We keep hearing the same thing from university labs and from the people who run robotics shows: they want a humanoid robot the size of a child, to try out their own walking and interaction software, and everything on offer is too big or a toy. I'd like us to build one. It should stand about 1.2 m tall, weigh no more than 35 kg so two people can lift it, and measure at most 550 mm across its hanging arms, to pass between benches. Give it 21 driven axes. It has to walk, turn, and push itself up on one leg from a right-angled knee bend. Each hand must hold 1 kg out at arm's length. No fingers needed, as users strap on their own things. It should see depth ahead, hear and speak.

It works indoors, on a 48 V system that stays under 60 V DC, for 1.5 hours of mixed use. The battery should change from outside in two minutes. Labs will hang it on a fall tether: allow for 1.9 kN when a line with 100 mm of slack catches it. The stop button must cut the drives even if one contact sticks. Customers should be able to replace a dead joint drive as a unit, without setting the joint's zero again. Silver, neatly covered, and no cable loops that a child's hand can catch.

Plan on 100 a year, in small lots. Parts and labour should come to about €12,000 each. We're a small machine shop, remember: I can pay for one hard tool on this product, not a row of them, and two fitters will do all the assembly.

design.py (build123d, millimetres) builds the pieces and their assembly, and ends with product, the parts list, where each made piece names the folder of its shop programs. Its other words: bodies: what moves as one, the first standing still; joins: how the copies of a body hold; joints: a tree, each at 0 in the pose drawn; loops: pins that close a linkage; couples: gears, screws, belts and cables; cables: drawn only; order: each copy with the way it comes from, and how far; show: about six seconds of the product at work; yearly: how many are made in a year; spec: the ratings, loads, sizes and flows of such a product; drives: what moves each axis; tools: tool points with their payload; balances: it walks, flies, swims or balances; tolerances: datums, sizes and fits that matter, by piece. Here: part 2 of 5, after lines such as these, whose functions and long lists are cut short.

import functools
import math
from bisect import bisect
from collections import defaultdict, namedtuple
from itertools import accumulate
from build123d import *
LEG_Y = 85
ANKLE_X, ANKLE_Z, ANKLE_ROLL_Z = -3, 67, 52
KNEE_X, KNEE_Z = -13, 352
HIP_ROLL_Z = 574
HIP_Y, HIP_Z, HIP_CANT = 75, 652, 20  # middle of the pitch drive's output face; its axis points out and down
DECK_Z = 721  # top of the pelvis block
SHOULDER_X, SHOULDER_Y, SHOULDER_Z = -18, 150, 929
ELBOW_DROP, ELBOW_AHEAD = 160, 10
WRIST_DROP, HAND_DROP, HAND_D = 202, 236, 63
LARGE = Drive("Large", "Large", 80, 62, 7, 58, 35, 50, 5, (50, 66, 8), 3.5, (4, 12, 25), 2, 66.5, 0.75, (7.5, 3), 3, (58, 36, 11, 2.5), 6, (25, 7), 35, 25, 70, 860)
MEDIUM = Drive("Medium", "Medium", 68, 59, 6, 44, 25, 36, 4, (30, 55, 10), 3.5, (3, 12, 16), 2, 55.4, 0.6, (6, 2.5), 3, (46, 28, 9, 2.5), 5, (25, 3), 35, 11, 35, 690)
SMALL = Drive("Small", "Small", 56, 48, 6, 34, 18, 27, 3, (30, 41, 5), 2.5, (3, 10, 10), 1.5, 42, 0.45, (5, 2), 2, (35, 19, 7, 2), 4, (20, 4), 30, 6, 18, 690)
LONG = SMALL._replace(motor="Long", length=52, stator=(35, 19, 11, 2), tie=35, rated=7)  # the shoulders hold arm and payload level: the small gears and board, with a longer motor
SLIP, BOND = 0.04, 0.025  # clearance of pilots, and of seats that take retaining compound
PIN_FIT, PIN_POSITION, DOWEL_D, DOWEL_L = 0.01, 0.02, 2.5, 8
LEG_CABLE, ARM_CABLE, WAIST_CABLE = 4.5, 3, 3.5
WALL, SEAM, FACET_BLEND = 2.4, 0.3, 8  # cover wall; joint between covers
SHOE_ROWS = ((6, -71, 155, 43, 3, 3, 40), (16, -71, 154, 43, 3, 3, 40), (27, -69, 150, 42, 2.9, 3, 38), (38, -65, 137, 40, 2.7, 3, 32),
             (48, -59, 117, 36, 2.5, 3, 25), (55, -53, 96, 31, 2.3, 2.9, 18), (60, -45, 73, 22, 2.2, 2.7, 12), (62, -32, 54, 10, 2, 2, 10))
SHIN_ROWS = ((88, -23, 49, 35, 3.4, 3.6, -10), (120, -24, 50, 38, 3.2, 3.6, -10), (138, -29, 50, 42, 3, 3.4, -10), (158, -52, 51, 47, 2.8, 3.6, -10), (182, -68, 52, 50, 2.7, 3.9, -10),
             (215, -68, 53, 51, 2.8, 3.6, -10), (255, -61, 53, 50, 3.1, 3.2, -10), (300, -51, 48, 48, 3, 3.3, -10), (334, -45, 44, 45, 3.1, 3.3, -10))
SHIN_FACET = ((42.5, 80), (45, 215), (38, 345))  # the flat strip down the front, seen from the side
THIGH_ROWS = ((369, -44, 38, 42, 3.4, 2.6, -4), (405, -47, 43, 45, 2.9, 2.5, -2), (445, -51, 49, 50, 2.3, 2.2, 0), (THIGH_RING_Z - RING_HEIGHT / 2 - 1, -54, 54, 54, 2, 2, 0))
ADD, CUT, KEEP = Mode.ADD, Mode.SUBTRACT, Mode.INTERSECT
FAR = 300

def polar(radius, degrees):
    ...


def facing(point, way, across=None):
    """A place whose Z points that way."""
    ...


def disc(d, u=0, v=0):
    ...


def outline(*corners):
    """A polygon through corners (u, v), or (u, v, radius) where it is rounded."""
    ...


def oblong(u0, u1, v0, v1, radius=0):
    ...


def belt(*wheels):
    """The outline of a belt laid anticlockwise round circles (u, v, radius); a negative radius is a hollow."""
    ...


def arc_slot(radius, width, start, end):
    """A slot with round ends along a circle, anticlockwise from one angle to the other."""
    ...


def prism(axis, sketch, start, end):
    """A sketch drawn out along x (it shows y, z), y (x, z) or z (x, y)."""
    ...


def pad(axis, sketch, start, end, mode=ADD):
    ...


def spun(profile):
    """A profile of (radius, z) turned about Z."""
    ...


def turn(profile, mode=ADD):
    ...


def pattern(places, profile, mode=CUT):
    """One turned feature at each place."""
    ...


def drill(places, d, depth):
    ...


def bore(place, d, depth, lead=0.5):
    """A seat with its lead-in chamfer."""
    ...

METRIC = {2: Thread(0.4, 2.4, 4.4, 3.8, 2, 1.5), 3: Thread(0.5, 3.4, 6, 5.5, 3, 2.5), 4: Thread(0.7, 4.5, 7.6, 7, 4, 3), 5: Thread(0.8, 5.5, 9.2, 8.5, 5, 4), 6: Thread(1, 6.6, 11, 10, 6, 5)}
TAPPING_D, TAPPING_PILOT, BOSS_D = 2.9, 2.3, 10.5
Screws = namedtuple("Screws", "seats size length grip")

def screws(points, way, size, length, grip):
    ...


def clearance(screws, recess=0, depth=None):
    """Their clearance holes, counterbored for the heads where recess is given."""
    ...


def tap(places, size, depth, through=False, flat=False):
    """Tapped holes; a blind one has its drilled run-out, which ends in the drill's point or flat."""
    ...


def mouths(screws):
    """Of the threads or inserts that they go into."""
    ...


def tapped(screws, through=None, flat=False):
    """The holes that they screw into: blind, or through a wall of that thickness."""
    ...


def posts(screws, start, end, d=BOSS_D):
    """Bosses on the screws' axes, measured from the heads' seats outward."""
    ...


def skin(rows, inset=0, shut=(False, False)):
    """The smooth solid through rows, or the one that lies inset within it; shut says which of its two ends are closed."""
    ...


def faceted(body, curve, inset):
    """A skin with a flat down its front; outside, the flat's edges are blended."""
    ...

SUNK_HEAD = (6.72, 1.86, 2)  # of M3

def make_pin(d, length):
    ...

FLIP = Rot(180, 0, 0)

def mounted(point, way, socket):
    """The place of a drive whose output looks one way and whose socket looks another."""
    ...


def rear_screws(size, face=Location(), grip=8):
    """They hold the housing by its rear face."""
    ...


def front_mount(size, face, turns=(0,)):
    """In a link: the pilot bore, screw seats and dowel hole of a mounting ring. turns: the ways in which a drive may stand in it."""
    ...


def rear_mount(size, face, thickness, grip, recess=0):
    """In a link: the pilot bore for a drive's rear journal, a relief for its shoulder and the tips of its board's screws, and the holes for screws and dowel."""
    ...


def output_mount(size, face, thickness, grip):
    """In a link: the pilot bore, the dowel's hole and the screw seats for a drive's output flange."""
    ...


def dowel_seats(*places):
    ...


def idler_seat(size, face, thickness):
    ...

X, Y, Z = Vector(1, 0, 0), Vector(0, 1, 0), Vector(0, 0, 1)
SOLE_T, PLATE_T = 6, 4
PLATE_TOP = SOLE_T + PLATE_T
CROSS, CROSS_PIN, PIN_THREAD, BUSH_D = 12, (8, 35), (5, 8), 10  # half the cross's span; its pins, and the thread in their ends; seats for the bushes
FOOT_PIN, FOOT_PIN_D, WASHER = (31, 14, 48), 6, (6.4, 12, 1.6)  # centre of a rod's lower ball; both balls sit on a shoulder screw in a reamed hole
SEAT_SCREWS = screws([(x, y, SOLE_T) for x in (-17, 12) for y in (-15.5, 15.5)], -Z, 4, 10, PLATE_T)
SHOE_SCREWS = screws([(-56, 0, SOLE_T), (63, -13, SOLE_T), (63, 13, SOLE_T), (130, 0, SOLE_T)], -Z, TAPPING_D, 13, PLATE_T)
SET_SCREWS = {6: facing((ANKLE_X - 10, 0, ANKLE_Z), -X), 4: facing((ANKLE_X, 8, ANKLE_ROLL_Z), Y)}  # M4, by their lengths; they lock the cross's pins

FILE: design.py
def make_foot_seat():
    """It carries the roll bushes and the rods' pin."""
    rear, front, top, web = ANKLE_X - CROSS - 1, ANKLE_X + CROSS + 1, ANKLE_ROLL_Z + 11, FOOT_PIN[1] - WIDE_BALL_W / 2
    with BuildPart() as seat:
        pad("y", outline((rear - 6, PLATE_TOP), (front + 7, PLATE_TOP), (front + 7, top), (front, top), (front, ANKLE_ROLL_Z - 14, 4.5), (rear, ANKLE_ROLL_Z - 14, 4.5), (rear, top), (rear - 6, top)), -11, 11)
        pad("y", oblong(rear - 6, front + 7, PLATE_TOP, PLATE_TOP + 6), -20, 20)
        pad("y", belt((front + 7, 24, 0), (front + 15, 24, -8), (FOOT_PIN[0], FOOT_PIN[2], 7), (front + 13.5, FOOT_PIN[2] + 13.5, -6.5), (front + 7, top, 0), (front + 6, top - 2, 0)), 1 - web, web - 1)
        pad("y", disc(10, FOOT_PIN[0], FOOT_PIN[2]), -web, web)
        pad("y", oblong(rear + 2, front - 1, 20, ANKLE_ROLL_Z - 20, 4.5), -11, 11, CUT)
        drill([facing((rear - 6, 0, ANKLE_ROLL_Z), -X)], BUSH_D, front + 5.5 - rear + 6)
        drill([facing((FOOT_PIN[0], web, FOOT_PIN[2]), Y)], FOOT_PIN_D, 2 * web)
        tapped(SEAT_SCREWS, through=6)
    return seat.part


def make_ankle_cross():
    with BuildPart() as cross:
        pad("y", outline((ANKLE_X - 10, ANKLE_ROLL_Z - 7), (ANKLE_X + 10, ANKLE_ROLL_Z - 7), (ANKLE_X + 10, ANKLE_Z + 8, 9), (ANKLE_X - 10, ANKLE_Z + 8, 9)), -8, 8)
        pad("y", disc(10.4, ANKLE_X, ANKLE_Z), 0.1 - CROSS, CROSS - 0.1)
        pad("x", disc(10.4, 0, ANKLE_ROLL_Z), ANKLE_X + 0.1 - CROSS, ANKLE_X + CROSS - 0.1)
        bore(facing((ANKLE_X, CROSS - 0.1, ANKLE_Z), Y), CROSS_PIN[0], 2 * CROSS, 0.3)
        bore(facing((ANKLE_X + 0.1 - CROSS, 0, ANKLE_ROLL_Z), -X), CROSS_PIN[0], 2 * CROSS, 0.3)
        for length, place in SET_SCREWS.items():
            tap([place], 4, length + 2, through=True)
    return cross.part


def make_cross_pin():
    """ISO 8735. The roll pin's bore is blind, so its thread looks to the rear: an M5 screw draws it out when the bushes are changed."""
    with BuildPart() as pin:
        add(make_pin(*CROSS_PIN))
        tap([FLIP], *PIN_THREAD)
    return pin.part


def make_ankle_bush():
    inner, outer = CROSS_PIN[0] / 2 + 0.02, BUSH_D / 2 + 0.02
    with BuildPart() as bush:
        turn([(inner + 0.3, 0), (7.5, 0), (7.5, 1), (outer, 1), (outer, 5.1), (outer - 0.3, 5.5), (inner, 5.5), (inner, 0.3)])
    return bush.part


PIVOT_CAP_D, PIVOT_RECESS = 22, (17, 0.5)


def make_pivot_cap():
    """It covers the end of the pitch pin, and is bonded into the fork's recess."""
    r, (recess, depth) = PIVOT_CAP_D / 2, PIVOT_RECESS
    with BuildPart() as cap:
        turn([(0, 0.1 - depth), (recess / 2 - 0.2, 0.1 - depth), (recess / 2 - 0.2, 0), (r, 0), (r, 2.5, 0.8), (r - 2, 2.5), (r - 2.5, 1.5), (5, 2.5, 12), (0, 2.5)])
    return cap.part


# ---------------------------------------------------------------- Shin: two drives, each with a crank and a rod to the foot
SHIN_HALF, CRANK_R, CRANK_T, CRANK_BOSS, BALL_D, BALL_W, WIDE_BALL_W, ROD_END_L = 18, 30, 7.5, 4, 12.7, 9, 12, 30
Linkage = namedtuple("Linkage", "x z side droop socket")  # the drive's centre, the side of its output, the angles of its crank under level and of its socket
LINKAGES = {"Upper": Linkage(-3, 259, -1, 6, 185), "Lower": Linkage(-18, 189, 1, 10, 165)}
CRANK_SPAN = (-42, 58)
SHIN_POSTS, SLEEVE = ((-21, 298), (15, 299)), (6.6, 9, 8)  # dowel sleeves round the drive cheek's two screws take the knee's torque in shear
KNEE_SOCKET, KNEE_CLAMP, KNEE_MOUTH, KNEE_CABLE_R, KNEE_LANE = 70, 228, 184, 43.5, -8.2  # angles from the front; the cable lies on the drive's drum, inside the covers' rims
KNEE_FACE = mounted((KNEE_X, LARGE.length / 2, KNEE_Z), Y, Vector(X).rotate(Axis.Y, -KNEE_SOCKET))
KNEE_CLAMP_PLACE = facing((KNEE_X, 0, KNEE_Z), Vector(X).rotate(Axis.Y, -KNEE_CLAMP), Y)
KNEE_R, KNEE_CHEEK, KNEE_PEGS = 43, 39, [(KNEE_X + u, KNEE_Z + v) for u, v in (polar(35, a) for a in (90, 210, 330))]
KNEE_CLAMP_SCREW = Screws([KNEE_CLAMP_PLACE * Pos(3.5 - KNEE_CHEEK, 0, KNEE_R + 3)], 3, 8, 3)
BLADE = 11  # half the depth of the ankle fork
SHIN_SCREWS = screws([(ANKLE_X - BLADE + 8, 0, z) for z in (120, 134)], -X, TAPPING_D, 25, 2 * BLADE - 8)
CALF_SEAT = LINKAGES["Upper"].x - MEDIUM.d / 2 - 4
CALF_SCREWS = screws([(ANKLE_X - BLADE - 3, 0, 109), (CALF_SEAT - 3, 0, 234)], -X, 3, 8, 3)
SHIN_PEG = facing((LINKAGES["Upper"].x + 38, 0, 285), X)


def ankle_face(linkage):
    u, v = polar(1, linkage.socket)
    return mounted((linkage.x, linkage.side * (SHIN_HALF + 1), linkage.z), Y * linkage.side, (u, 0, v))


def crank_place(linkage):
    u, v = polar(1, -linkage.droop)
    return mounted((linkage.x, linkage.side * (SHIN_HALF + 1), linkage.z), Y * linkage.side, (u, 0, v))


def rod_ends(linkage):
    """Centres of a rod's upper and lower ball."""
    return (crank_place(linkage) * Pos(0, CRANK_R, CRANK_T + CRANK_BOSS + BALL_W / 2)).position, Vector(FOOT_PIN[0], linkage.side * FOOT_PIN[1], FOOT_PIN[2])


def cheek_screws(side):
    return screws([(x, side * (SHIN_HALF + 12), z) for x, z in SHIN_POSTS], Y * side, 6, 25, 12)


def make_shin_frame():
    upper, lower, cup = LINKAGES["Upper"], LINKAGES["Lower"], MEDIUM.d / 2 + 4
    with BuildPart() as frame:
        pad("y", belt((ANKLE_X, ANKLE_Z, BLADE), (ANKLE_X + BLADE + 30, 148, -30), (lower.x, lower.z, cup), (upper.x, upper.z, cup), (upper.x + cup - 9, 294, 9), (*SHIN_POSTS[1], 7),
                      (KNEE_X, KNEE_Z, -47), (*SHIN_POSTS[0], 7), (upper.x, upper.z, cup), (CALF_SEAT - 10, 228, -10), (lower.x, lower.z, cup),
                      (ANKLE_X - BLADE - 10, 141, -10)), -SHIN_HALF, SHIN_HALF)
        pad("x", oblong(-CROSS - 1, CROSS + 1, 40, 100, 6), -30, 30, CUT)
        for linkage in (upper, lower):
            drill([ankle_face(linkage) * Pos(0, 0, -MEDIUM.proud)], MEDIUM.d + 0.6, 2 * SHIN_HALF)
            front_mount(MEDIUM, ankle_face(linkage))
        drill([facing((ANKLE_X, SHIN_HALF, ANKLE_Z), Y)], BUSH_D, 2 * SHIN_HALF)
        for side in (1, -1):
            drill([facing((ANKLE_X, side * SHIN_HALF, ANKLE_Z), Y * side)], *PIVOT_RECESS)
            tapped(cheek_screws(side))
        drill(mouths(cheek_screws(1)), SLEEVE[1], SLEEVE[2] / 2 + 0.6)
        clearance(SHIN_SCREWS, 8)
        tapped(CALF_SCREWS)
        drill([SHIN_PEG], 6, 6)
    return frame.part


def make_crank():
    with BuildPart() as crank:
        pad("z", belt((0, 0, 23), (0, CRANK_R, 7)), 0, CRANK_T)
        pad("z", disc(9, 0, CRANK_R), CRANK_T, CRANK_T + CRANK_BOSS)
        output_mount(MEDIUM, Location(), CRANK_T, 4)
        tap([Pos(0, CRANK_R, CRANK_T + CRANK_BOSS)], 6, CRANK_T + CRANK_BOSS, through=True)
    return crank.part


ROD_D, SHANK_D, ROD_THREAD, ROD_ENGAGED = 7, 9, 18, 10


def rod_profile(linkage):
    """Its foot is screwed home against the rod end, with threadlocker; its length is set at the top, under a lock nut."""
    length = (rod_ends(linkage)[0] - rod_ends(linkage)[1]).length - 2 * (ROD_END_L - ROD_ENGAGED)
    foot, head = ([(0, 0), (2.4, 0), (3, 0.6), (3, neck - 2), (2.3, neck - 2), (2.3, neck), (ROD_D / 2, neck)] for neck in (ROD_ENGAGED, ROD_THREAD))
    return foot + [(r, length - z) for r, z in reversed(head)]


def make_rod(linkage):
    with BuildPart() as rod:
        turn(rod_profile(linkage))
    return rod.part


def make_rod_end_eye():
    """M6 female rod end; the shank points along +Z and the bore lies along Y."""
    with BuildPart() as eye:
        pad("y", disc(18), -2.5, 2.5)
        turn([(0, 7.5), (2.4, 7.5), (SHANK_D / 2, 12), (SHANK_D / 2, ROD_END_L), (0, ROD_END_L)])
        Sphere(BALL_D / 2 + 0.04, mode=CUT)
        drill([Pos(0, 0, ROD_END_L)], 6, 13)
    return eye.part


def make_rod_end_ball(width):
    with BuildPart() as ball:
        Sphere(BALL_D / 2)
        pad("z", disc(8), -width / 2, width / 2)
        pad("z", disc(20), -width / 2, width / 2, KEEP)
        pad("z", disc(6), -width / 2, width / 2, CUT)
    return ball.part


def knee_cheek(side, inner):
    """The plate that both cheeks share, with its foot and the holes for the disc's catches."""
    upper = LINKAGES["Upper"]
    foot = [(*SHIN_POSTS[0], 7), (upper.x, upper.z, -MEDIUM.d / 2 - 1.5), (*SHIN_POSTS[1], 7)]
    pad("y", belt(*foot, (KNEE_X, KNEE_Z, KNEE_R), (SHIN_POSTS[0][0] - 17, 305, -10)), side * inner, side * KNEE_CHEEK)
    pad("y", belt(*foot, (KNEE_X, KNEE_Z, -47)), side * SHIN_HALF, side * inner)
    clearance(cheek_screws(side), KNEE_CHEEK - SHIN_HALF - 12)
    drill([facing((x, side * KNEE_CHEEK, z), Y * side) for x, z in KNEE_PEGS], 9, 8)
    drill([facing((x, side * inner, z), -Y * side) for x, z in KNEE_PEGS], 11, 33.5 - inner)


def make_knee_drive_cheek():
    with BuildPart() as cheek:
        knee_cheek(1, LARGE.length / 2)
        output_mount(LARGE, KNEE_FACE, KNEE_CHEEK - LARGE.length / 2, 5)
        drill([mouth * FLIP for mouth in mouths(cheek_screws(1))], SLEEVE[1] + 2 * PIN_FIT, SLEEVE[2] / 2 + 0.6)
    return cheek.part


def make_knee_idler_cheek():
    with BuildPart() as cheek:
        knee_cheek(-1, LARGE.length / 2 + 1)
        pad("y", disc(46, KNEE_X, KNEE_Z), -KNEE_CHEEK, -KNEE_CHEEK - 2)
        idler_seat(LARGE, KNEE_FACE, 9)
        tapped(KNEE_CLAMP_SCREW)
    return cheek.part


def make_knee_cable_clamp():
    """About the knee's axis, which is its X. A curved sheath on the idler cheek's rim: it grips the cable, and feeds the slack into the thigh as the knee folds."""
    half, top, inner, throat = 4.2, KNEE_CABLE_R + 4.5, -LARGE.length / 2 - 1, LEG_CABLE / 2
    sheath = outline((KNEE_LANE - half, LARGE.d / 2 + 0.7), (KNEE_LANE + half, LARGE.d / 2 + 0.7), (KNEE_LANE + half, top, 2), (KNEE_LANE - half, top))
    groove = disc(LEG_CABLE, KNEE_LANE, KNEE_CABLE_R) + oblong(KNEE_LANE - 1.7, KNEE_LANE + 1.7, LARGE.d / 2, KNEE_CABLE_R)
    with BuildPart() as clamp:
        pad("y", outline((-KNEE_CHEEK, KNEE_R - 1), (inner, KNEE_R - 1), (inner, KNEE_R + 0.5), (KNEE_LANE - 3, KNEE_R + 0.5), (KNEE_LANE - 3, top - 0.4),
                         (inner + 1, top - 0.4, 1), (inner + 1, KNEE_R + 3), (-KNEE_CHEEK, KNEE_R + 3)), -3.7, 3.7)
        pad("x", disc(2 * KNEE_R), -KNEE_CHEEK, inner, CUT)
        for sketch, mode in ((sheath, ADD), (groove, CUT)):
            revolve(sketch.moved(Rot(-5, 0, 0) * Plane.XZ.location), Axis.X, KNEE_CLAMP - KNEE_MOUTH + 5, mode=mode)
        pattern([Rot(KNEE_CLAMP - KNEE_MOUTH, 0, 0) * facing((KNEE_LANE, 0, KNEE_CABLE_R), -Y)], [(0, 0.5), (throat + 1.2, 0.5), (throat - 0.4, -3), (0, -3)])
        drill([KNEE_CLAMP_PLACE.inverse() * KNEE_CLAMP_SCREW.seats[0]], METRIC[3].clear, 4)
    return clamp.part


# ---------------------------------------------------------------- Thigh and hip
FORK_TOP, FORK_T, FORK_HALF, HIP_CHEEK = HIP_ROLL_Z - LARGE.d / 2 - 2, 8, 28, 41
HIP_ROLL_FACE = mounted((LARGE.length / 2, 0, HIP_ROLL_Z), X, Z)
HIP_YAW = LARGE._replace(peak=35)  # the large bearing carries the whole leg's bending, up to 205 Nm; the current is held to the torque that yaw needs
HIP_YAW_FACE, YAW_CLOCK = mounted((0, 0, FORK_TOP - FORK_T - HIP_YAW.length), -Z, -X), Rot(0, 0, 30)
KNEE_PLATE = (LARGE.length / 2 - LARGE.proud, LARGE.length / 2 - 1)
THIGH_HALF, THIGH_TOP_T, THIGH_WEB = 30, 9, 3.5
THIGH_SCREWS = screws([(x, KNEE_PLATE[1] - THIGH_WEB - 4, 431) for x in (-10, 14)], -Y, TAPPING_D, 19, THIGH_WEB + 4)
SADDLE_R, SADDLE_FOOT, RIB_EDGE = 46, KNEE_Z + 19, 6  # the ribs run on into a saddle over the knee drive
GUARD_SCREW = screws([(-8, KNEE_PLATE[0] - 3, 407)], -Y, 3, 8, 3)
HIP_CHEEK_SCREWS = screws([(-LARGE.length / 2 - 5, y, FORK_TOP - 3.3) for y in (-18, 0, 18)], -X, 4, 12, 4)
HIP_SLEEVE_SCREWS = screws([(-HIP_CHEEK - 3, y, 541) for y in (-18, 18)], -X, 3, 8, 3)


def make_thigh_frame():
    """A channel from the yaw drive's flange to the knee drive's ring; its web is thinned to clear the flange's screws."""
    top, half, rib, corner = HIP_YAW_FACE.position.Z, THIGH_HALF, THIGH_HALF - 4, 5.2
    under, heel = top - THIGH_TOP_T, KNEE_X - math.sqrt(SADDLE_R**2 - (SADDLE_FOOT - KNEE_Z) ** 2)
    channel = belt((half, top, 0), (-half, top, 0), (-half - 12, 403, -12), (KNEE_X, KNEE_Z, SADDLE_R), (half, SADDLE_FOOT, 0))
    trough = oblong(-rib, rib, SADDLE_FOOT, under) - disc(2 * SADDLE_R, KNEE_X, KNEE_Z)
    with BuildPart() as frame:
        pad("y", channel & oblong(-FAR, FAR, SADDLE_FOOT, top), RIB_EDGE, KNEE_PLATE[1])
        pad("y", disc(LARGE.d + 0.6, KNEE_X, KNEE_Z), RIB_EDGE, KNEE_PLATE[0], CUT)
        pad("y", belt((half, SADDLE_FOOT, 0), (heel, SADDLE_FOOT, 0), (KNEE_X, KNEE_Z, KNEE_R)), *KNEE_PLATE)
        pad("y", trough.fillet_2d(corner, trough.vertices()), RIB_EDGE, KNEE_PLATE[0], CUT)
        pad("z", outline((-half, KNEE_PLATE[0]), (-half, -half, 29), (half, -half, 29), (half, KNEE_PLATE[0])), under, top)
        pad("y", oblong(-rib, rib, 414, under, corner), KNEE_PLATE[0], KNEE_PLATE[1] - THIGH_WEB, CUT)
        output_mount(HIP_YAW, HIP_YAW_FACE * YAW_CLOCK, THIGH_TOP_T, THIGH_TOP_T)
        front_mount(LARGE, KNEE_FACE)
        clearance(THIGH_SCREWS)
        tapped(GUARD_SCREW, through=6)
    return frame.part


def hip_cheek_outline():
    return belt((-FORK_HALF, FORK_TOP - FORK_T, 0), (FORK_HALF, FORK_TOP - FORK_T, 0), (0, HIP_ROLL_Z, 31))


def make_hip_fork():
    """The roll drive turns its cheek, and the yaw drive hangs under its base."""
    front, rear, seat = LARGE.length / 2, -LARGE.length / 2 - 1, (0, 0, HIP_YAW.d / 2)
    with BuildPart() as fork:
        pad("x", hip_cheek_outline(), front, HIP_CHEEK)
        pad("z", belt((front, -FORK_HALF, 0), (front, FORK_HALF, 0), seat, (rear, FORK_HALF, 0), (rear, -FORK_HALF, 0), seat), FORK_TOP - FORK_T, FORK_TOP)
        output_mount(LARGE, HIP_ROLL_FACE, HIP_CHEEK - front, 5)
        rear_mount(HIP_YAW, HIP_YAW_FACE, FORK_T, FORK_T)
        tapped(HIP_CHEEK_SCREWS)
    return fork.part


def make_hip_idler_cheek():
    inner = LARGE.length / 2 + 1
    with BuildPart() as cheek:
        pad("x", hip_cheek_outline(), -HIP_CHEEK, -inner)
        idler_seat(LARGE, HIP_ROLL_FACE, HIP_CHEEK - inner)
        clearance(HIP_CHEEK_SCREWS, HIP_CHEEK - inner - HIP_CHEEK_SCREWS.grip)
        tapped(HIP_SLEEVE_SCREWS, through=HIP_CHEEK - inner)
    return cheek.part


def hip_place(side):
    """The pitch drive's output face: X forward, Z along the canted axis."""
    out, down = polar(1, HIP_CANT)
    return facing((0, side * HIP_Y, HIP_Z), (0, side * out, -down), X)


HIP_CLOCK, ROLL_SOCKET, BRACKET_FLOOR, BRACKET_HALF = Rot(0, 0, 30), 45, 9, 26.5
FRAME_TOP, WINDOW_TOP, FRAME_CORNER = -20.4, -17.3, 6  # the frame's top wall passes between the flange's screws


def hip_roll_place(side):
    """The roll drive's housing, with its socket up and out, in the bracket's window."""
    return Pos(0, side * LEG_Y, 0) * HIP_ROLL_FACE * Rot(0, 0, -side * ROLL_SOCKET)


ROLL_IN_BRACKET = hip_place(1).inverse() * hip_roll_place(1)
STAY_T = 4


def stay_screws(side):
    """Into the back of the bracket's floor, and into the roll drive's rear face."""
    x, rear = -LARGE.length / 2 - STAY_T, rear_screws(LARGE, ROLL_IN_BRACKET).seats
    inner = sorted((seat.position for seat in rear), key=lambda p: p.length)[1::-1]
    return screws([(x, side * y, BRACKET_FLOOR / 2) for y in (3, 22)], -X, 4, 10, STAY_T), screws([(x, side * p.Y, p.Z) for p in inner], -X, 3, 10, STAY_T)


def make_hip_stay():
    """It holds the roll drive's far end, so that the pitch drive's torque doesn't prise at the front ring; turned over on the right."""
    centre, (wall, rear) = ROLL_IN_BRACKET.position, ([tuple(seat.position)[1:] for seat in group.seats] for group in stay_screws(1))
    with BuildPart() as stay:
        pad("x", belt((*wall[0], 4), (*rear[0], 3.5), (centre.Y, centre.Z, -32), (*rear[1], 3.5)), -LARGE.length / 2 - STAY_T, -LARGE.length / 2)
        for group in stay_screws(1):
            clearance(group)
    return stay.part


def bracket_window(gap=0):
    return outline((-BRACKET_HALF, WINDOW_TOP + gap, 4.6), (BRACKET_HALF - gap, WINDOW_TOP + gap, 4.6), (BRACKET_HALF - gap, 35.5, 6.2), (-BRACKET_HALF, 35.5, 6.2))


def bar_screw(side):
    return screws([(-29, side * -10, 20.5)], -X, TAPPING_D, 13, 3)


def make_hip_bracket(side):
    """It hangs on the pitch drive's flange and holds the roll drive by its front ring."""
    roll = ROLL_IN_BRACKET
    plate, shoulder = (LARGE.length / 2 - LARGE.proud, LARGE.length / 2 - 1), (FRAME_TOP + FRAME_CORNER, 20, FRAME_CORNER)
    with BuildPart() as bracket:
        pad("x", belt((FRAME_TOP, 0, 0), (48, -8, -8), (roll.position.Y, roll.position.Z, LARGE.d / 2), shoulder), *plate)
        pad("x", belt((FRAME_TOP, 0, 0), (31, 0, 0), (31, BRACKET_FLOOR, 0), (28, 56, 0), shoulder), -LARGE.length / 2, plate[0])
        pad("z", bracket_window(), BRACKET_FLOOR, 80, CUT)
        pad("z", outline((-LARGE.length / 2, FRAME_TOP, FRAME_CORNER), (plate[1], FRAME_TOP, FRAME_CORNER), (plate[1], 130), (-LARGE.length / 2, 130)), -10, 90, KEEP)
        pad("z", outline((-24, 0), (-24, FRAME_TOP), (-18, FRAME_TOP, 7), (0, FRAME_TOP - 15, 17), (18, FRAME_TOP, 7), (24, FRAME_TOP), (24, 0)), 0, BRACKET_FLOOR)  # a lug for the uppermost screw
        pad("x", oblong(-40, 40, 38, 70), -LARGE.length / 2, 0, CUT)  # the rear wall stops under the plug
        output_mount(LARGE, HIP_CLOCK, BRACKET_FLOOR, BRACKET_FLOOR)
        front_mount(LARGE, roll)
        tapped(stay_screws(1)[0])
        clearance(bar_screw(1), 3, 6)
        if side < 0:
            mirror(about=Plane.XZ, mode=Mode.REPLACE)
    return bracket.part


def make_hip_bar(side):
    """The bar across the top of the bracket's window; it goes in over the flange's screws."""
    with BuildPart() as bar:
        pad("x", outline((WINDOW_TOP, BRACKET_FLOOR + 6), (-6, BRACKET_FLOOR + 6), (-5, 32, 3), (WINDOW_TOP, 24)), -BRACKET_HALF, BRACKET_HALF)
        pad("z", bracket_window(SEAM), 0, 40, KEEP)
        tapped(bar_screw(1))
        if side < 0:
            mirror(about=Plane.XZ, mode=Mode.REPLACE)
    return bar.part


# ================================================================ Pelvis and torso, about the centre line on the floor
WEB, DECK_UNDER, EAR_SPAN, EAR_LAND = (40.5, 49.5), 711.5, (-10, -4), 8  # EAR_LAND: the fingers keep their height along the hip mounts' screws
EARS = [(x, y) for x in (-44.5, 44.5) for y in (-6.5, 6.5)] + [(x, -45) for x in (-9, 9)]  # on the left hip's face
WAIST_SOCKET, PITCH_SOCKET = 120, 30  # from the front; over the rear
WAIST_FACE = mounted((0, 0, DECK_Z + MEDIUM.length), Z, polar(1, WAIST_SOCKET))
WAIST_PLATE_T = 6
WAIST_TOP = DECK_Z + WAIST_PLATE_T
BLOCK_X, BLOCK_Y, BLOCK_W, BLOCK_H, BLOCK_CHAMFER, BLOCK_RAKE = (-25, 40), 52, 11, 8.5, 2, 15  # a block on each side of the gap; its ends are raked
BLOCK_SCREW_X, BUFFER_X, BUFFER_Z, BUFFER = (-16, 16), 33, 731, (4.5, 11, 3.5)
LEDGE = (38, 45, 19, 5)  # along the plate's front: from, to, half width, height
WAIST_PLATE_SCREWS = screws([(17, s * 40, DECK_Z + WAIST_PLATE_T) for s in (1, -1)], Z, 5, 12, WAIST_PLATE_T)
PELVIS_FRONT_SCREWS = screws([(WEB[0], y, 684) for y in (-9, 9)], -X, TAPPING_D, 16, WEB[1] - WEB[0])
PELVIS_BACK_SCREWS = screws([(-WEB[1] - 3, y, 655) for y in (-18, 18)], -X, 3, 8, 3)
IMU_SIZE, IMU_Z = (8, 30, 22), 662
IMU_SCREWS = screws([(WEB[1] + 3, y, IMU_Z) for y in (-11.5, 11.5)], X, 3, 8, 3)


def on_hip(down, out):
    """(y, z) of a point given on the left hip's face."""
    p = (hip_place(1) * Pos(0, down, out)).position
    return p.Y, p.Z


def hip_mount_place(side):
    return Rot(0, 0, 90 - 90 * side) * hip_place(1)


def ear_screws(place=Location()):
    return Screws([place * Pos(x, y, EAR_SPAN[0] + 2) for x, y in EARS], 4, 10, 2)


def ear_dowels(place=Location()):
    """They locate a hip mount on the pelvis."""
    return [place * Pos(x, 0, EAR_SPAN[0]) for x, _ in EARS[:4:2]]


def cowl_screws(side):
    return screws([(-WEB[1] - 3, side * y, z) for y, z in (on_hip(0, -24),)], -X, 3, 8, 3)


def leg_cable_way(side):
    """Open to the rear, so that the cable is laid in with its plug."""
    return belt((-26, side * 41.5, 7), (-50, side * 50, 7))

def make_pelvis_block():
    """A saddle over both pitch drives; three fingers at each end take the hip mounts."""
    end, under = EAR_SPAN[0], -LARGE.d / 2 - 0.5
    half = [on_hip(12, end), on_hip(-12, end), on_hip(-12, end - EAR_LAND), (*on_hip(10, -64), 5.5), (*on_hip(under, -64), 5.5), on_hip(under, end), on_hip(-50, end), (46, DECK_Z)]
    plan = [(16, 90), (16, 66, 12), (44, 26, 12)]
    with BuildPart() as block:
        pad("x", outline(*half, *((-c[0], *c[1:]) for c in reversed(half))), -WEB[1], WEB[1])
        pad("z", oblong(-WEB[0], WEB[0], -100, 100), 600, 690, CUT)
        pad("z", oblong(-34.5, 34.5, -40, 40, 8.5), 690, DECK_UNDER, CUT)
        for s in (1, -1):
            side = outline((s * 60, 90), *((s * c[0], *c[1:]) for c in plan), *((s * c[0], -c[1], *c[2:]) for c in reversed(plan)), (s * 60, -90))
            pad("z", side, 708, DECK_Z, CUT)
            for t in (1, -1):
                pad("z", outline((s * 60, t * 90), (s * 16, t * 90), (s * 16, t * 66, 12), (s * 37, t * 36), (s * 60, t * 36)), 686, 708, CUT)
            pad("z", leg_cable_way(s), 690, DECK_Z, CUT)
            tapped(ear_screws(hip_mount_place(s)))
            dowel_seats(*ear_dowels(hip_mount_place(s)))
            tapped(cowl_screws(s), through=WEB[1] - WEB[0])
        rear_mount(MEDIUM, WAIST_FACE, DECK_Z - DECK_UNDER, 6, DECK_Z - DECK_UNDER - 6)
        tapped(WAIST_PLATE_SCREWS)
        clearance(PELVIS_FRONT_SCREWS)
        drill([facing((-WEB[1], s.position.Y, s.position.Z), -X) for s in PELVIS_FRONT_SCREWS.seats], 8, WEB[1] - WEB[0])  # for the driver
        tapped(PELVIS_BACK_SCREWS, through=WEB[1] - WEB[0])
        tapped(IMU_SCREWS, through=WEB[1] - WEB[0])
    return block.part


def make_hip_mount():
    with BuildPart() as mount:
        pad("z", belt((0, 0, LARGE.d / 2 + 2), *((*EARS[k], 4.8) for k in (1, 0, 4, 5, 2, 3))), *EAR_SPAN)
        pad("z", disc(LARGE.d + 2), EAR_SPAN[1], -1)
        pad("z", disc(LARGE.d + 0.6), EAR_SPAN[0], -LARGE.proud, CUT)
        front_mount(LARGE, Location(), (90 + PITCH_SOCKET, -90 - PITCH_SOCKET))
        clearance(ear_screws(), 4)
        drill([dowel * FLIP for dowel in ear_dowels()], DOWEL_D + 0.1, EAR_SPAN[1] - EAR_SPAN[0])
    return mount.part


def make_waist_plate():
    with BuildPart() as plate:
        pad("z", oblong(-44, 45, -64, 64, 38), DECK_Z, DECK_Z + WAIST_PLATE_T)
        pad("z", disc(MEDIUM.d + 2), DECK_Z, DECK_Z + WAIST_PLATE_T, CUT)
        pad("z", oblong(-9, 9, 20, 53, 7), DECK_Z, DECK_Z + WAIST_PLATE_T, CUT)  # cable way
        pad("z", oblong(20, 48, -22, 32, 7).moved(Rot(0, 0, WAIST_SOCKET)), DECK_Z + 2, DECK_Z + WAIST_PLATE_T, CUT)  # room for the plug
        for s in (1, -1):
            pad("z", leg_cable_way(s), DECK_Z, DECK_Z + WAIST_PLATE_T, CUT)
        clearance(WAIST_PLATE_SCREWS)
        pad("z", oblong(LEDGE[0], LEDGE[1], -LEDGE[2], LEDGE[2], 2), WAIST_TOP, WAIST_TOP + LEDGE[3])
        tap([Pos(x, s * BLOCK_Y, WAIST_TOP) for x in BLOCK_SCREW_X for s in (1, -1)], 3, WAIST_PLATE_T, through=True)
    return plate.part


def block_section():
    half, top = BLOCK_W / 2, WAIST_TOP + BLOCK_H
    return [(-half, WAIST_TOP), (half, WAIST_TOP), (half, top - BLOCK_CHAMFER), (half - BLOCK_CHAMFER, top), (BLOCK_CHAMFER - half, top), (-half, top - BLOCK_CHAMFER)]


def make_waist_block():
    """It fences the cables' loop in, and carries the buffer that takes a knock on the waist's corner."""
    (back, front), top, rake, hole = BLOCK_X, WAIST_TOP + BLOCK_H, BLOCK_H * math.tan(math.radians(BLOCK_RAKE)), METRIC[3].clear / 2
    with BuildPart() as block:
        pad("x", outline(*block_section()), back, front)
        pad("y", outline((back, WAIST_TOP), (front, WAIST_TOP), (front - rake, top), (back + rake, top)), -BLOCK_W, BLOCK_W, KEEP)
        pattern([Pos(x, 0, top) for x in BLOCK_SCREW_X], [(0, 0), (SUNK_HEAD[0] / 2, 0), (hole, hole - SUNK_HEAD[0] / 2), (hole, -BLOCK_H), (0, -BLOCK_H)])
        tap([facing((BUFFER_X, BLOCK_W / 2, BUFFER_Z), Y)], 4, BLOCK_W, through=True)
    return block.part


FLOOR_Z, FLOOR_T, SIDE_Y, BEAM_Z, BEAM_T = WAIST_FACE.position.Z, 8, (54, 60), 954, 8  # the torso's frame
NECK_X, NECK_TOP, COLLAR_SEAT = -10, 1062, 993
HANDLE_X, HANDLE_Y, HANDLE_Z, HANDLE_STUB, HANDLE_LEG, HANDLE_LEAN, HANDLE_BEND_R = -32, 47.5, 970, 44, 52, 46, 29  # its two ends, and their straight lengths
HANDLE_W, HANDLE_T, HANDLE_EDGE = 15, 10, 3  # flat bar with round edges
BEAM_BACK, SOCKET_PLAY, SOCKET_WALL, SOCKET_FLOOR = -56, 0.15, 3, 7  # the handle's ends stand 24 deep in the beam
SKIRT_SCREWS = screws([(x, y, FLOOR_Z - 4) for x in (-33, 27) for y in (-38, 38)], -Z, 3, 10, 4)
NECK_SCREWS = screws([(NECK_X + u, v, BEAM_Z + BEAM_T + 4) for u, v in (polar(23, a) for a in (45, 135, 225, 315))], Z, 4, 12, 4)
FLOOR_BACK = -44
POST_Y, POST = 16, (10, 14)  # the tray's two posts reach up to the beam, and take the door's screws: depth and width
TRAY_SCREWS = [screws([(FLOOR_BACK - 4, y, FLOOR_Z + 4) for y in (-27, 27)], -X, 4, 12, 4),
               screws([(BEAM_BACK - POST[0], y, BEAM_Z + z) for y in (-POST_Y, POST_Y) for z in (4, 17)], -X, 4, 16, POST[0])]
SILL_SCREWS = screws([(FLOOR_BACK - 6, y, FLOOR_Z + 4) for y in (-12, 12)], -X, 4, 16, 6)
TRAY_STOP, TRAY_STOPS_Z = 34.6, (818, 898)  # in a fall forward, the pack presses the tray's corners on four lugs of the side plates
HANDLE_SCREWS = screws([(HANDLE_X + SOCKET_FLOOR, s * HANDLE_Y, HANDLE_Z) for s in (1, -1)], X, 6, 16, SOCKET_FLOOR)


def shoulder_face(side):
    return mounted((SHOULDER_X, side * (SIDE_Y[1] + LONG.length), SHOULDER_Z), Y * side, -Z)


LEDGE_Y, FOOT_T, LEDGE_T = SIDE_Y[0] - 10, 6, 8  # a side plate takes its arm on the bench; then it is screwed down from above, and the beam on to it
RESISTOR_X, RESISTOR_HOLES = 22.5, (21.4, 39.7)
RESISTOR_SCREWS = screws([(RESISTOR_X + s * RESISTOR_HOLES[0] / 2, -s * RESISTOR_HOLES[1] / 2, FLOOR_Z + FLOOR_T + 2.5) for s in (1, -1)], Z, 3, 8, 2.5)


def foot_screws(side):
    return screws([(x, side * (LEDGE_Y + 5), FLOOR_Z + FLOOR_T + FOOT_T) for x in (-28, 0, 30)], Z, 4, 12, FOOT_T)


def beam_screws(side):
    return screws([(x, side * (LEDGE_Y + 5), BEAM_Z + 4) for x in (-44, 10, 20)], Z, 4, 10, 4)


def chest_screws(side):
    return screws([(x, side * (SIDE_Y[1] + 3), z) for x, z in ((48, 927), (54, 860))], Y * side, 3, 8, 3)


def back_screws(side):
    return screws([(x, side * (SIDE_Y[1] + 3), z) for x, z in ((-60, 885), (-54, 830))], Y * side, 3, 8, 3)


CLAMP = (-33, 68, 801)  # where a leg's cable is held above the waist's loop


def clamp_screw(side):
    return screws([(CLAMP[0] - side * 8, side * (SIDE_Y[1] + 3), CLAMP[2])], Y * side, 3, 8, 3)


def make_cable_clamp():
    """The cable is pressed in through the gap."""
    with BuildPart() as clamp:
        reach = CLAMP[1] - SIDE_Y[1]
        pad("z", outline((-12.5, -reach), (4, -reach), (4, 3.5, 2.5), (-4, 3.5, 2.5), (-4, 3 - reach), (-12.5, 3 - reach)), -4.5, 4.5)
        pattern([Location()], [(0, -4.5), (3, -4.5), (LEG_CABLE / 2, -2), (LEG_CABLE / 2, 2), (3, 4.5), (0, 4.5)])
        pad("z", oblong(-1.7, 1.7, 0, 4), -4.5, 4.5, CUT)
        drill([facing((-8, 3 - reach, 0), Y)], METRIC[3].clear, 3)
    return clamp.part


def make_torso_floor():
    with BuildPart() as floor:
        pad("z", oblong(FLOOR_BACK, 38, -SIDE_Y[0], SIDE_Y[0], 4), FLOOR_Z, FLOOR_Z + FLOOR_T)
        for s in (1, -1):
            pad("z", oblong(-22, 16, s * 28, s * 41, 6), FLOOR_Z, FLOOR_Z + FLOOR_T, CUT)  # cable ways
            tapped(foot_screws(s), through=FLOOR_T)
        output_mount(MEDIUM, WAIST_FACE, FLOOR_T, 4)
        tapped(SKIRT_SCREWS, through=FLOOR_T)
        tapped(RESISTOR_SCREWS, through=FLOOR_T)
        tapped(TRAY_SCREWS[0])
        tapped(SILL_SCREWS)
    return floor.part


def make_side_plate(side):
    span = (side * SIDE_Y[0], side * SIDE_Y[1])
    with BuildPart() as plate:
        pad("y", outline((-42, FLOOR_Z - 1, 4), (36, FLOOR_Z - 1, 4), (62, 860, 20), (55, 930, 12), (30, BEAM_Z + BEAM_T + 1, 6), (-8, BEAM_Z + BEAM_T + 1, 6), (-20, BEAM_Z, 7),
                         (-56, BEAM_Z, 6), (-67, 885, 20), (-61, 826, 20)), *span)
        pad("y", outline((-36, 814, 8), (26, 814, 8), (44, 862, 10), (40, 890, 8), (-50, 890, 8), (-50, 850, 10)), *span, CUT)
        pad("y", oblong(13.5, 42, 911, 937, 7), *span, CUT)  # the leg's and the arm's plugs reach the power board through it
        for shelf in (oblong(-33, 37, FLOOR_Z + FLOOR_T, FLOOR_Z + FLOOR_T + FOOT_T), oblong(-50, -38, BEAM_Z - LEDGE_T, BEAM_Z), oblong(5, 25, BEAM_Z - LEDGE_T, BEAM_Z)):
            pad("y", shelf, side * LEDGE_Y, span[0])
        for z in TRAY_STOPS_Z:
            pad("y", oblong(TRAY_STOP, TRAY_STOP + 6, z - 6, z + 6), side * (LEDGE_Y + 2), span[0])
        rear_mount(LONG, shoulder_face(side), 6, 2, 4)
        clearance(foot_screws(side))
        tapped(beam_screws(side), through=LEDGE_T)
        tapped(chest_screws(side), through=6)
        tapped(back_screws(side), through=6)
        tapped(clamp_screw(side), through=6)
    return plate.part


def handle_section(side, gap=0):
    y, z = HANDLE_T / 2 + gap, HANDLE_W / 2 + gap
    return oblong(side * HANDLE_Y - y, side * HANDLE_Y + y, HANDLE_Z - z, HANDLE_Z + z, HANDLE_EDGE + gap)


def make_shoulder_beam():
    """Two sockets take the handle's bending; its screws only keep it in."""
    top, half, front = BEAM_Z + BEAM_T, HANDLE_T / 2 + SOCKET_WALL + 2, HANDLE_X + SOCKET_FLOOR
    crown = HANDLE_Z + HANDLE_W / 2 + SOCKET_WALL
    edge = [(BEAM_BACK, HANDLE_Y + half, 2), (HANDLE_X, HANDLE_Y + half, 2), (front + 1, SIDE_Y[0], 5.2), (30, SIDE_Y[0], 0)]
    with BuildPart() as beam:
        pad("z", outline(*edge, *((x, -y, r) for x, y, r in reversed(edge))), BEAM_Z, crown)
        pad("z", oblong(front, FAR, -FAR, FAR), top, crown, CUT)
        pad("z", oblong(BEAM_BACK + 7, FAR, half - HANDLE_Y, HANDLE_Y - half, 6.2), top, crown, CUT)
        bore(Pos(NECK_X, 0, top), 28, BEAM_T)
        for s in (1, -1):
            pad("z", oblong(-10, 18, s * 29, s * 41, 5.5), BEAM_Z, top, CUT)
            pad("x", handle_section(s, SOCKET_PLAY), BEAM_BACK, HANDLE_X, CUT)
            clearance(beam_screws(s), crown - BEAM_Z - beam_screws(s).grip)
        tapped(NECK_SCREWS, through=BEAM_T)
        clearance(HANDLE_SCREWS)
        tapped(TRAY_SCREWS[1]._replace(seats=TRAY_SCREWS[1].seats[::2]))
        tapped(TRAY_SCREWS[1]._replace(seats=TRAY_SCREWS[1].seats[1::2]), through=7)
    return beam.part


def make_handle():
    """A loop of bent flat bar that leans back behind the neck; it also takes the fall tether, with 160 MPa at the sockets' mouths when a slack line catches the robot."""
    back, up = polar(HANDLE_LEG, HANDLE_LEAN)
    leg = [(HANDLE_X, HANDLE_Z), (HANDLE_X - HANDLE_STUB, HANDLE_Z), (HANDLE_X - HANDLE_STUB - back, HANDLE_Z + up)]
    with BuildPart() as handle:
        with BuildLine() as path:
            FilletPolyline(*((x, HANDLE_Y, z) for x, z in leg), *((x, -HANDLE_Y, z) for x, z in reversed(leg)), radius=HANDLE_BEND_R)
        sweep(handle_section(1).moved(Plane.YZ.offset(HANDLE_X).location), path=path.wire())
        tapped(HANDLE_SCREWS)
    return handle.part


HEAD_SCREWS = [screws([(NECK_X, s * 20, NECK_TOP - 8)], Y * s, 4, 10, 4) for s in (1, -1)]


def neck_post_profile():
    foot = BEAM_Z + BEAM_T
    return [(10, foot - 3), (13.5, foot - 3), (14 - SLIP / 2, foot - 2.5), (14 - SLIP / 2, foot), (28, foot), (28, foot + 4), (18, foot + 4), (18, COLLAR_SEAT), (16, COLLAR_SEAT),
            (16, NECK_TOP - 1), (15, NECK_TOP), (10, NECK_TOP)]


def make_neck_post():
    shift = Pos(-NECK_X, 0, 0)
    with BuildPart() as post:
        turn(neck_post_profile())
        clearance(NECK_SCREWS._replace(seats=[shift * s for s in NECK_SCREWS.seats]))
        for group in HEAD_SCREWS:
            tapped(group._replace(seats=[shift * s for s in group.seats]), through=7)
    return post.part


# ================================================================ Arm frames, about the shoulder's roll centre
ARM_PLATE, SHOULDER_PLATE = ((size.length / 2 - size.proud, size.length / 2 - 1) for size in (SMALL, LONG))
ARM_CHEEK, ARM_FORK_TOP, ARM_FORK_T, ARM_FORK_HALF = (29.5, 35.5), -47, 7, 23
PITCH_Y = SIDE_Y[1] + LONG.length - SHOULDER_Y
SHOULDER_FLANGE = mounted((0, PITCH_Y, 0), Y, X)
SHOULDER_ROLL_FACE = mounted((LONG.length / 2, 0, 0), X, Y)
ARM_YAW_FACE = mounted((0, 0, ARM_FORK_TOP - ARM_FORK_T - SMALL.length), -Z, -X)
ELBOW_FACE = mounted((ELBOW_AHEAD, SMALL.length / 2, -ELBOW_DROP), Y, -X)
BRACKET_T, BRACKET_R, DOME_SCREW_X, DOME_SCREW_Y = 8, LONG.d / 2 + 0.5, 8, PITCH_Y + 4
ARM_CHEEK_SCREWS = screws([(-ARM_CHEEK[0] - 3, y, ARM_FORK_TOP - 3) for y in (-18.5, 0, 18.5)], -X, 3, 10, 3)
ARM_SLEEVE_SCREWS = screws([(-ARM_CHEEK[1] - 3, y, -36) for y in (-11, 11)], -X, 3, 8, 3)
UPPER_ARM_SCREW = screws([(-9, ARM_PLATE[1] + 2.5, -117)], Y, TAPPING_D, 16, 7.5)


def dome_screws(way):
    return screws([(s * DOME_SCREW_X, DOME_SCREW_Y, way * (BRACKET_R + 3)) for s in (-1, 1)], Z * way, 3, 8, 3)


CLIP_REACH, CLIP_SCREW = 7, Screws([Pos(0, 0, 3)], 3, 8, 3)


def make_cable_clip():
    """A nylon P-clip, about its screw; the cable lies along Y."""
    r = ARM_CABLE / 2 + 1
    with BuildPart() as clip:
        pad("y", oblong(-CLIP_REACH, 3.5, 0, CLIP_SCREW.grip) + disc(2 * r, -CLIP_REACH, r + 0.1), -3.5, 3.5)
        pad("y", disc(ARM_CABLE, -CLIP_REACH, r + 0.1), -3.5, 3.5, CUT)
        clearance(CLIP_SCREW)
    return clip.part


def make_shoulder_bracket():
    """The same on both sides, turned over."""
    r = BRACKET_R
    with BuildPart() as bracket:
        pad("x", belt((PITCH_Y, r, 0), (PITCH_Y, -r, 0), (0, 0, r)), *SHOULDER_PLATE)
        pad("y", outline((SHOULDER_PLATE[0], r), (-19, r, 6), (-19, -r, 6), (SHOULDER_PLATE[0], -r)), PITCH_Y, PITCH_Y + BRACKET_T)
        output_mount(LONG, SHOULDER_FLANGE, BRACKET_T, 5)
        front_mount(LONG, SHOULDER_ROLL_FACE)
        for way in (1, -1):
            tapped(dome_screws(way))
    return bracket.part


def arm_cheek_outline():
    low = ARM_FORK_TOP - ARM_FORK_T
    return belt((-ARM_FORK_HALF, low, 0), (ARM_FORK_HALF, low, 0), (ARM_FORK_HALF, ARM_FORK_TOP, 0), (0, 0, 19), (-ARM_FORK_HALF, ARM_FORK_TOP, 0))


def make_arm_fork():
    inner = ARM_CHEEK[0]
    with BuildPart() as fork:
        pad("x", arm_cheek_outline(), *ARM_CHEEK)
        pad("x", disc(36), LONG.length / 2, inner)
        pad("z", outline((inner, -ARM_FORK_HALF), (inner, ARM_FORK_HALF), (0, 29, 40), (-inner, ARM_FORK_HALF), (-inner, -ARM_FORK_HALF), (0, -29, 40)), ARM_FORK_TOP - ARM_FORK_T, ARM_FORK_TOP)
        output_mount(LONG, SHOULDER_ROLL_FACE, ARM_CHEEK[1] - LONG.length / 2, 5)
        rear_mount(SMALL, ARM_YAW_FACE, ARM_FORK_T, ARM_FORK_T)
        tapped(ARM_CHEEK_SCREWS)
    return fork.part


def make_arm_idler_cheek():
    with BuildPart() as cheek:
        pad("x", arm_cheek_outline(), -ARM_CHEEK[1], -ARM_CHEEK[0])
        pad("x", disc(36), -ARM_CHEEK[0], -LONG.length / 2 - 1)
        idler_seat(LONG, SHOULDER_ROLL_FACE, ARM_CHEEK[1] - LONG.length / 2 - 1)
        clearance(ARM_CHEEK_SCREWS, 3)
        tapped(ARM_SLEEVE_SCREWS, through=6)
    return cheek.part


def make_elbow_carrier():
    top = ARM_YAW_FACE.position.Z
    with BuildPart() as carrier:
        pad("y", belt((21, top, 0), (-21, top, 0), (-21, -129, 0), (ELBOW_AHEAD, -ELBOW_DROP, SMALL.d / 2), (33, -124, -12)), *ARM_PLATE)
        pad("z", outline((-21, ARM_PLATE[0]), (-21, -16.5, 14), (21, -16.5, 14), (21, ARM_PLATE[0])), top - 5, top)
        pad("y", outline((-21, top), (-21, -124), (-18, -124), (-18, top - 5, 3.2), (18, top - 5, 3.2), (18, -124), (21, -124), (21, top)), 0, ARM_PLATE[0])
        output_mount(SMALL, ARM_YAW_FACE, 5, 5)
        front_mount(SMALL, ELBOW_FACE)
        clearance(UPPER_ARM_SCREW)
    return carrier.part


# ---------------------------------------------------------------- Forearm, about the elbow
ELBOW_CHEEK, FOREARM_BASE, ELBOW_BASE_HALF, SPAR = (26, 32), (-60, -46), 18, (12, 6)
ELBOW_FLANGE = mounted((0, SMALL.length / 2, 0), Y, -X)
COVER_FACE, COVER_T, COVER_HOLE = 42, 6, (-16, -43)
ELBOW_CHEEK_SCREWS = screws([(x, -ELBOW_CHEEK[0] - 2, -53) for x in (-11, 11)], -Y, 4, 10, 2)
SPAR_SCREWS = screws([(x, 0, FOREARM_BASE[0] + 8) for x in (-6.5, 6.5)], Z, 4, 16, 6)
WRIST_SCREW = screws([(0, -SPAR[1] - 4, -181)], -Y, TAPPING_D, 25, 2 * SPAR[1] + 4)
HAND_SCREW = screws([(0, -SPAR[1] - 6, -HAND_DROP)], -Y, 4, 16, 6)


def cover_screw(side):
    return screws([(COVER_HOLE[0], side * (ELBOW_CHEEK[1] + 6), COVER_HOLE[1])], Y * side, 3, 12, 6)


def elbow_cheek(side):
    half, (low, top) = ELBOW_BASE_HALF, FOREARM_BASE
    pad("y", belt((0, 0, 19), (*COVER_HOLE, 6), (-half, low, 0), (half, low, 0), (half, top, 0)), side * ELBOW_CHEEK[0], side * ELBOW_CHEEK[1])
    pad("y", disc(36), side * ELBOW_CHEEK[0], side * (SMALL.length / 2 + (side < 0)))
    tapped(cover_screw(side), through=6)


def make_elbow_fork():
    with BuildPart() as fork:
        elbow_cheek(1)
        pad("y", oblong(-ELBOW_BASE_HALF, ELBOW_BASE_HALF, *FOREARM_BASE), -ELBOW_CHEEK[0], ELBOW_CHEEK[0])
        pad("z", oblong(-SPAR[0], SPAR[0], -FAR, FAR), FOREARM_BASE[0], FOREARM_BASE[0] + 2, CUT)  # locates the spar
        output_mount(SMALL, ELBOW_FLANGE, 8, 5)
        clearance(SPAR_SCREWS, 6)
        tapped(ELBOW_CHEEK_SCREWS)
    return fork.part


def make_elbow_idler_cheek():
    with BuildPart() as cheek:
        elbow_cheek(-1)
        idler_seat(SMALL, ELBOW_FLANGE, 7)
        clearance(ELBOW_CHEEK_SCREWS, 4)
    return cheek.part


def make_forearm_spar():
    w, top, end = SPAR[0] - SLIP, FOREARM_BASE[0] + 2, -HAND_DROP - 8
    half = [(w, top), (w, top - 20), (7, -170), (7, end, 2)]
    with BuildPart() as spar:
        pad("y", outline(*half, *((-c[0], *c[1:]) for c in reversed(half))), -SPAR[1], SPAR[1])
        pad("y", belt((0, top - 26, 7), (0, -150, 4.2)), -SPAR[1], SPAR[1], CUT)
        tapped(SPAR_SCREWS)
        clearance(WRIST_SCREW)
        tapped(HAND_SCREW, through=2 * SPAR[1])
    return spar.part


# ================================================================ Covers: each is cut from the skin
def bosses(solids, within):
    """Bosses that end inside the wall."""
    for solid in solids:
        add(solid & within)


def rims(screws, size=0.8):
    """Chamfers the mouths of their counterbores in a cover."""
    for seat in screws.seats:
        local = seat.inverse()
        wall = [edge for edge in edges() if all(abs(math.hypot(*tuple((local * Pos(edge @ t)).position)[:2]) - METRIC[round(screws.size)].recess / 2) < 0.01 for t in (0, 0.3, 0.6))]
        chamfer(max(wall, key=lambda edge: (local * Pos(edge @ 0.5)).position.Z), size)


def tongue_edges(rows):
    """Of a sleeve's outer face, above its foot."""
    return faces().sort_by(SortBy.AREA)[-1].edges().filter_by(lambda edge: edge.bounding_box().min.Z > rows[0][0] + 5)


def ledge(cheek, half, z):
    """Inside a sleeve: it steadies the front on the foot of the fork's cheek."""
    return prism("z", oblong(cheek - 5, 80, -80, 80) - oblong(0, cheek + SEAM, -half - SEAM, half + SEAM), z + 1, z + 4)


def half_space(axis, side, at=0):
    return prism(axis, oblong(-2000, 2000, -2000, 2000), at + side * SEAM / 2, at + side * 2000)


# ---------------------------------------------------------------- Leg
KNEE_OPENING, KNEE_DISC_D, KNEE_DISC, FOLD = 101, 93, (41.5, 45), 26.5  # FOLD: slope of the hollows behind the knee
KNEE_BLEND, HEM_R, SHOE_RIM = 10, 2, 0.8  # where the knee's opening runs into the covers' ends; the lower edges of shin and forearm; the bevel round the shoe's opening
RELIEF_WALL, PIN_RELIEF, HEM_RELIEF = 1.5, (16, -35, 55), (-22, -6, 102)  # the shin cover is thinner beside the upper crank's pin (width, angles) and before its rod's foot (from, to, top)


def make_shoe():
    with BuildPart() as shoe:
        add(skin(SHOE_ROWS))
        pad("z", outline((-42, -27, 22), (54, -31, 12), (54, 31, 12), (-42, 27, 22)), 35, 70, CUT)
        chamfer(shoe.faces().sort_by(SortBy.AREA)[-1].edges().filter_by(lambda edge: edge.bounding_box().min.Z > 35), SHOE_RIM)
        add(skin(SHOE_ROWS, WALL, (False, True)), mode=CUT)
        bosses(posts(SHOE_SCREWS, -60, -PLATE_T, 8), skin(SHOE_ROWS, WALL / 2, (False, True)))
        tapped(SHOE_SCREWS)
    return shoe.part


def knee_hollow(way, inset=0):
    """What is scooped out behind the knee, above (1) or below (-1) it."""
    down, back = polar(1, FOLD)
    x, z = KNEE_X + inset * down, KNEE_Z + way * inset * back
    return prism("y", outline((x, z), (x - 200 * back, z + way * 200 * down), (x - 200, z - way * 30), (x, z - way * 30)), -FAR, FAR)


def knee_opening():
    """Round the discs, and across the front between thigh and shin."""
    opening = disc(KNEE_OPENING, KNEE_X, KNEE_Z) + oblong(KNEE_X, FAR, SHIN_ROWS[-1][0], THIGH_ROWS[0][0])
    return prism("y", opening.fillet_2d(KNEE_BLEND, [corner for corner in opening.vertices() if 0 < corner.X < FAR / 2]), -FAR, FAR)


def shin_body(inset):
    body = faceted(skin(SHIN_ROWS, inset), SHIN_FACET, inset)
    return (body if inset else body.fillet(HEM_R, body.faces().sort_by(Axis.Z)[0].edges())) - knee_hollow(-1, inset)


@functools.cache
def shin_shell():
    return shin_body(0) - shin_body(WALL) - knee_opening()


def linkage_rooms():
    """Where the upper crank's pin and its rod's lower end sweep along the shin cover."""
    upper, (start, end, top) = LINKAGES["Upper"], HEM_RELIEF
    return [prism("y", arc_slot(CRANK_R, *PIN_RELIEF).moved(Pos(upper.x, upper.z)), upper.side * SHIN_HALF, upper.side * FAR),
            prism("x", oblong(start, end, ANKLE_Z, top, 3), FOOT_PIN[0], FAR)]


def make_shin_cover():
    with BuildPart() as cover:
        add(shin_shell() & half_space("x", 1, SHIN_ROWS[0][6]))
        add([shin_body(RELIEF_WALL) & room for room in linkage_rooms()], mode=CUT)
        peg = spun([(0, -5), (2.4, -5), (2.85, -4), (2.85, 0), (5, 0), (5, 30), (0, 30)]).moved(SHIN_PEG)
        bosses([*posts(SHIN_SCREWS, -80, -SHIN_SCREWS.grip, 9), peg], shin_body(WALL / 2))
        tapped(SHIN_SCREWS)
    return cover.part


def make_calf_cover():
    with BuildPart() as cover:
        add(shin_shell() & half_space("x", -1, SHIN_ROWS[0][6]))
        bosses(posts(CALF_SCREWS, -CALF_SCREWS.grip, 40), skin(SHIN_ROWS, WALL / 2))
        clearance(CALF_SCREWS, 40)
        pad("x", oblong(KNEE_LANE - 4, KNEE_LANE + 8, 296, KNEE_Z, 3), -FAR, KNEE_X, CUT)  # for the cable
    return cover.part


def make_knee_disc():
    """Along its own Z from the cheek's outer face; three catches snap 0.7 into the cheek, with ramps of 33 degrees in and 45 out."""
    inner, outer = (y - KNEE_CHEEK for y in KNEE_DISC)
    r = KNEE_DISC_D / 2
    catch = spun([(2.3, inner), (3.1, -7.7), (4.35, -7.7), (5.2, -6.4), (5.2, -6.25), (4.4, -5.45), (4.4, inner)]) & prism("z", oblong(1.5, 6, -2.6, 2.6), -9, 9)
    with BuildPart() as cap:
        turn([(0, outer), (r, outer, 1.8), (r, 0.5), (r - 2, 0.5), (KNEE_R - 1, 0.5), (KNEE_R - 1, 0), (KNEE_R - 2.5, 0), (KNEE_R - 2.5, inner), (0, inner)])
        add([catch.moved(Rot(0, 0, a) * Pos(35, 0)) for a in (90, 210, 330)])
    return cap.part


GUARD_RIBS, GUARD_HALF, GUARD_ROOT, GUARD_CREST = 8, 30.6, 44.4, 46.4
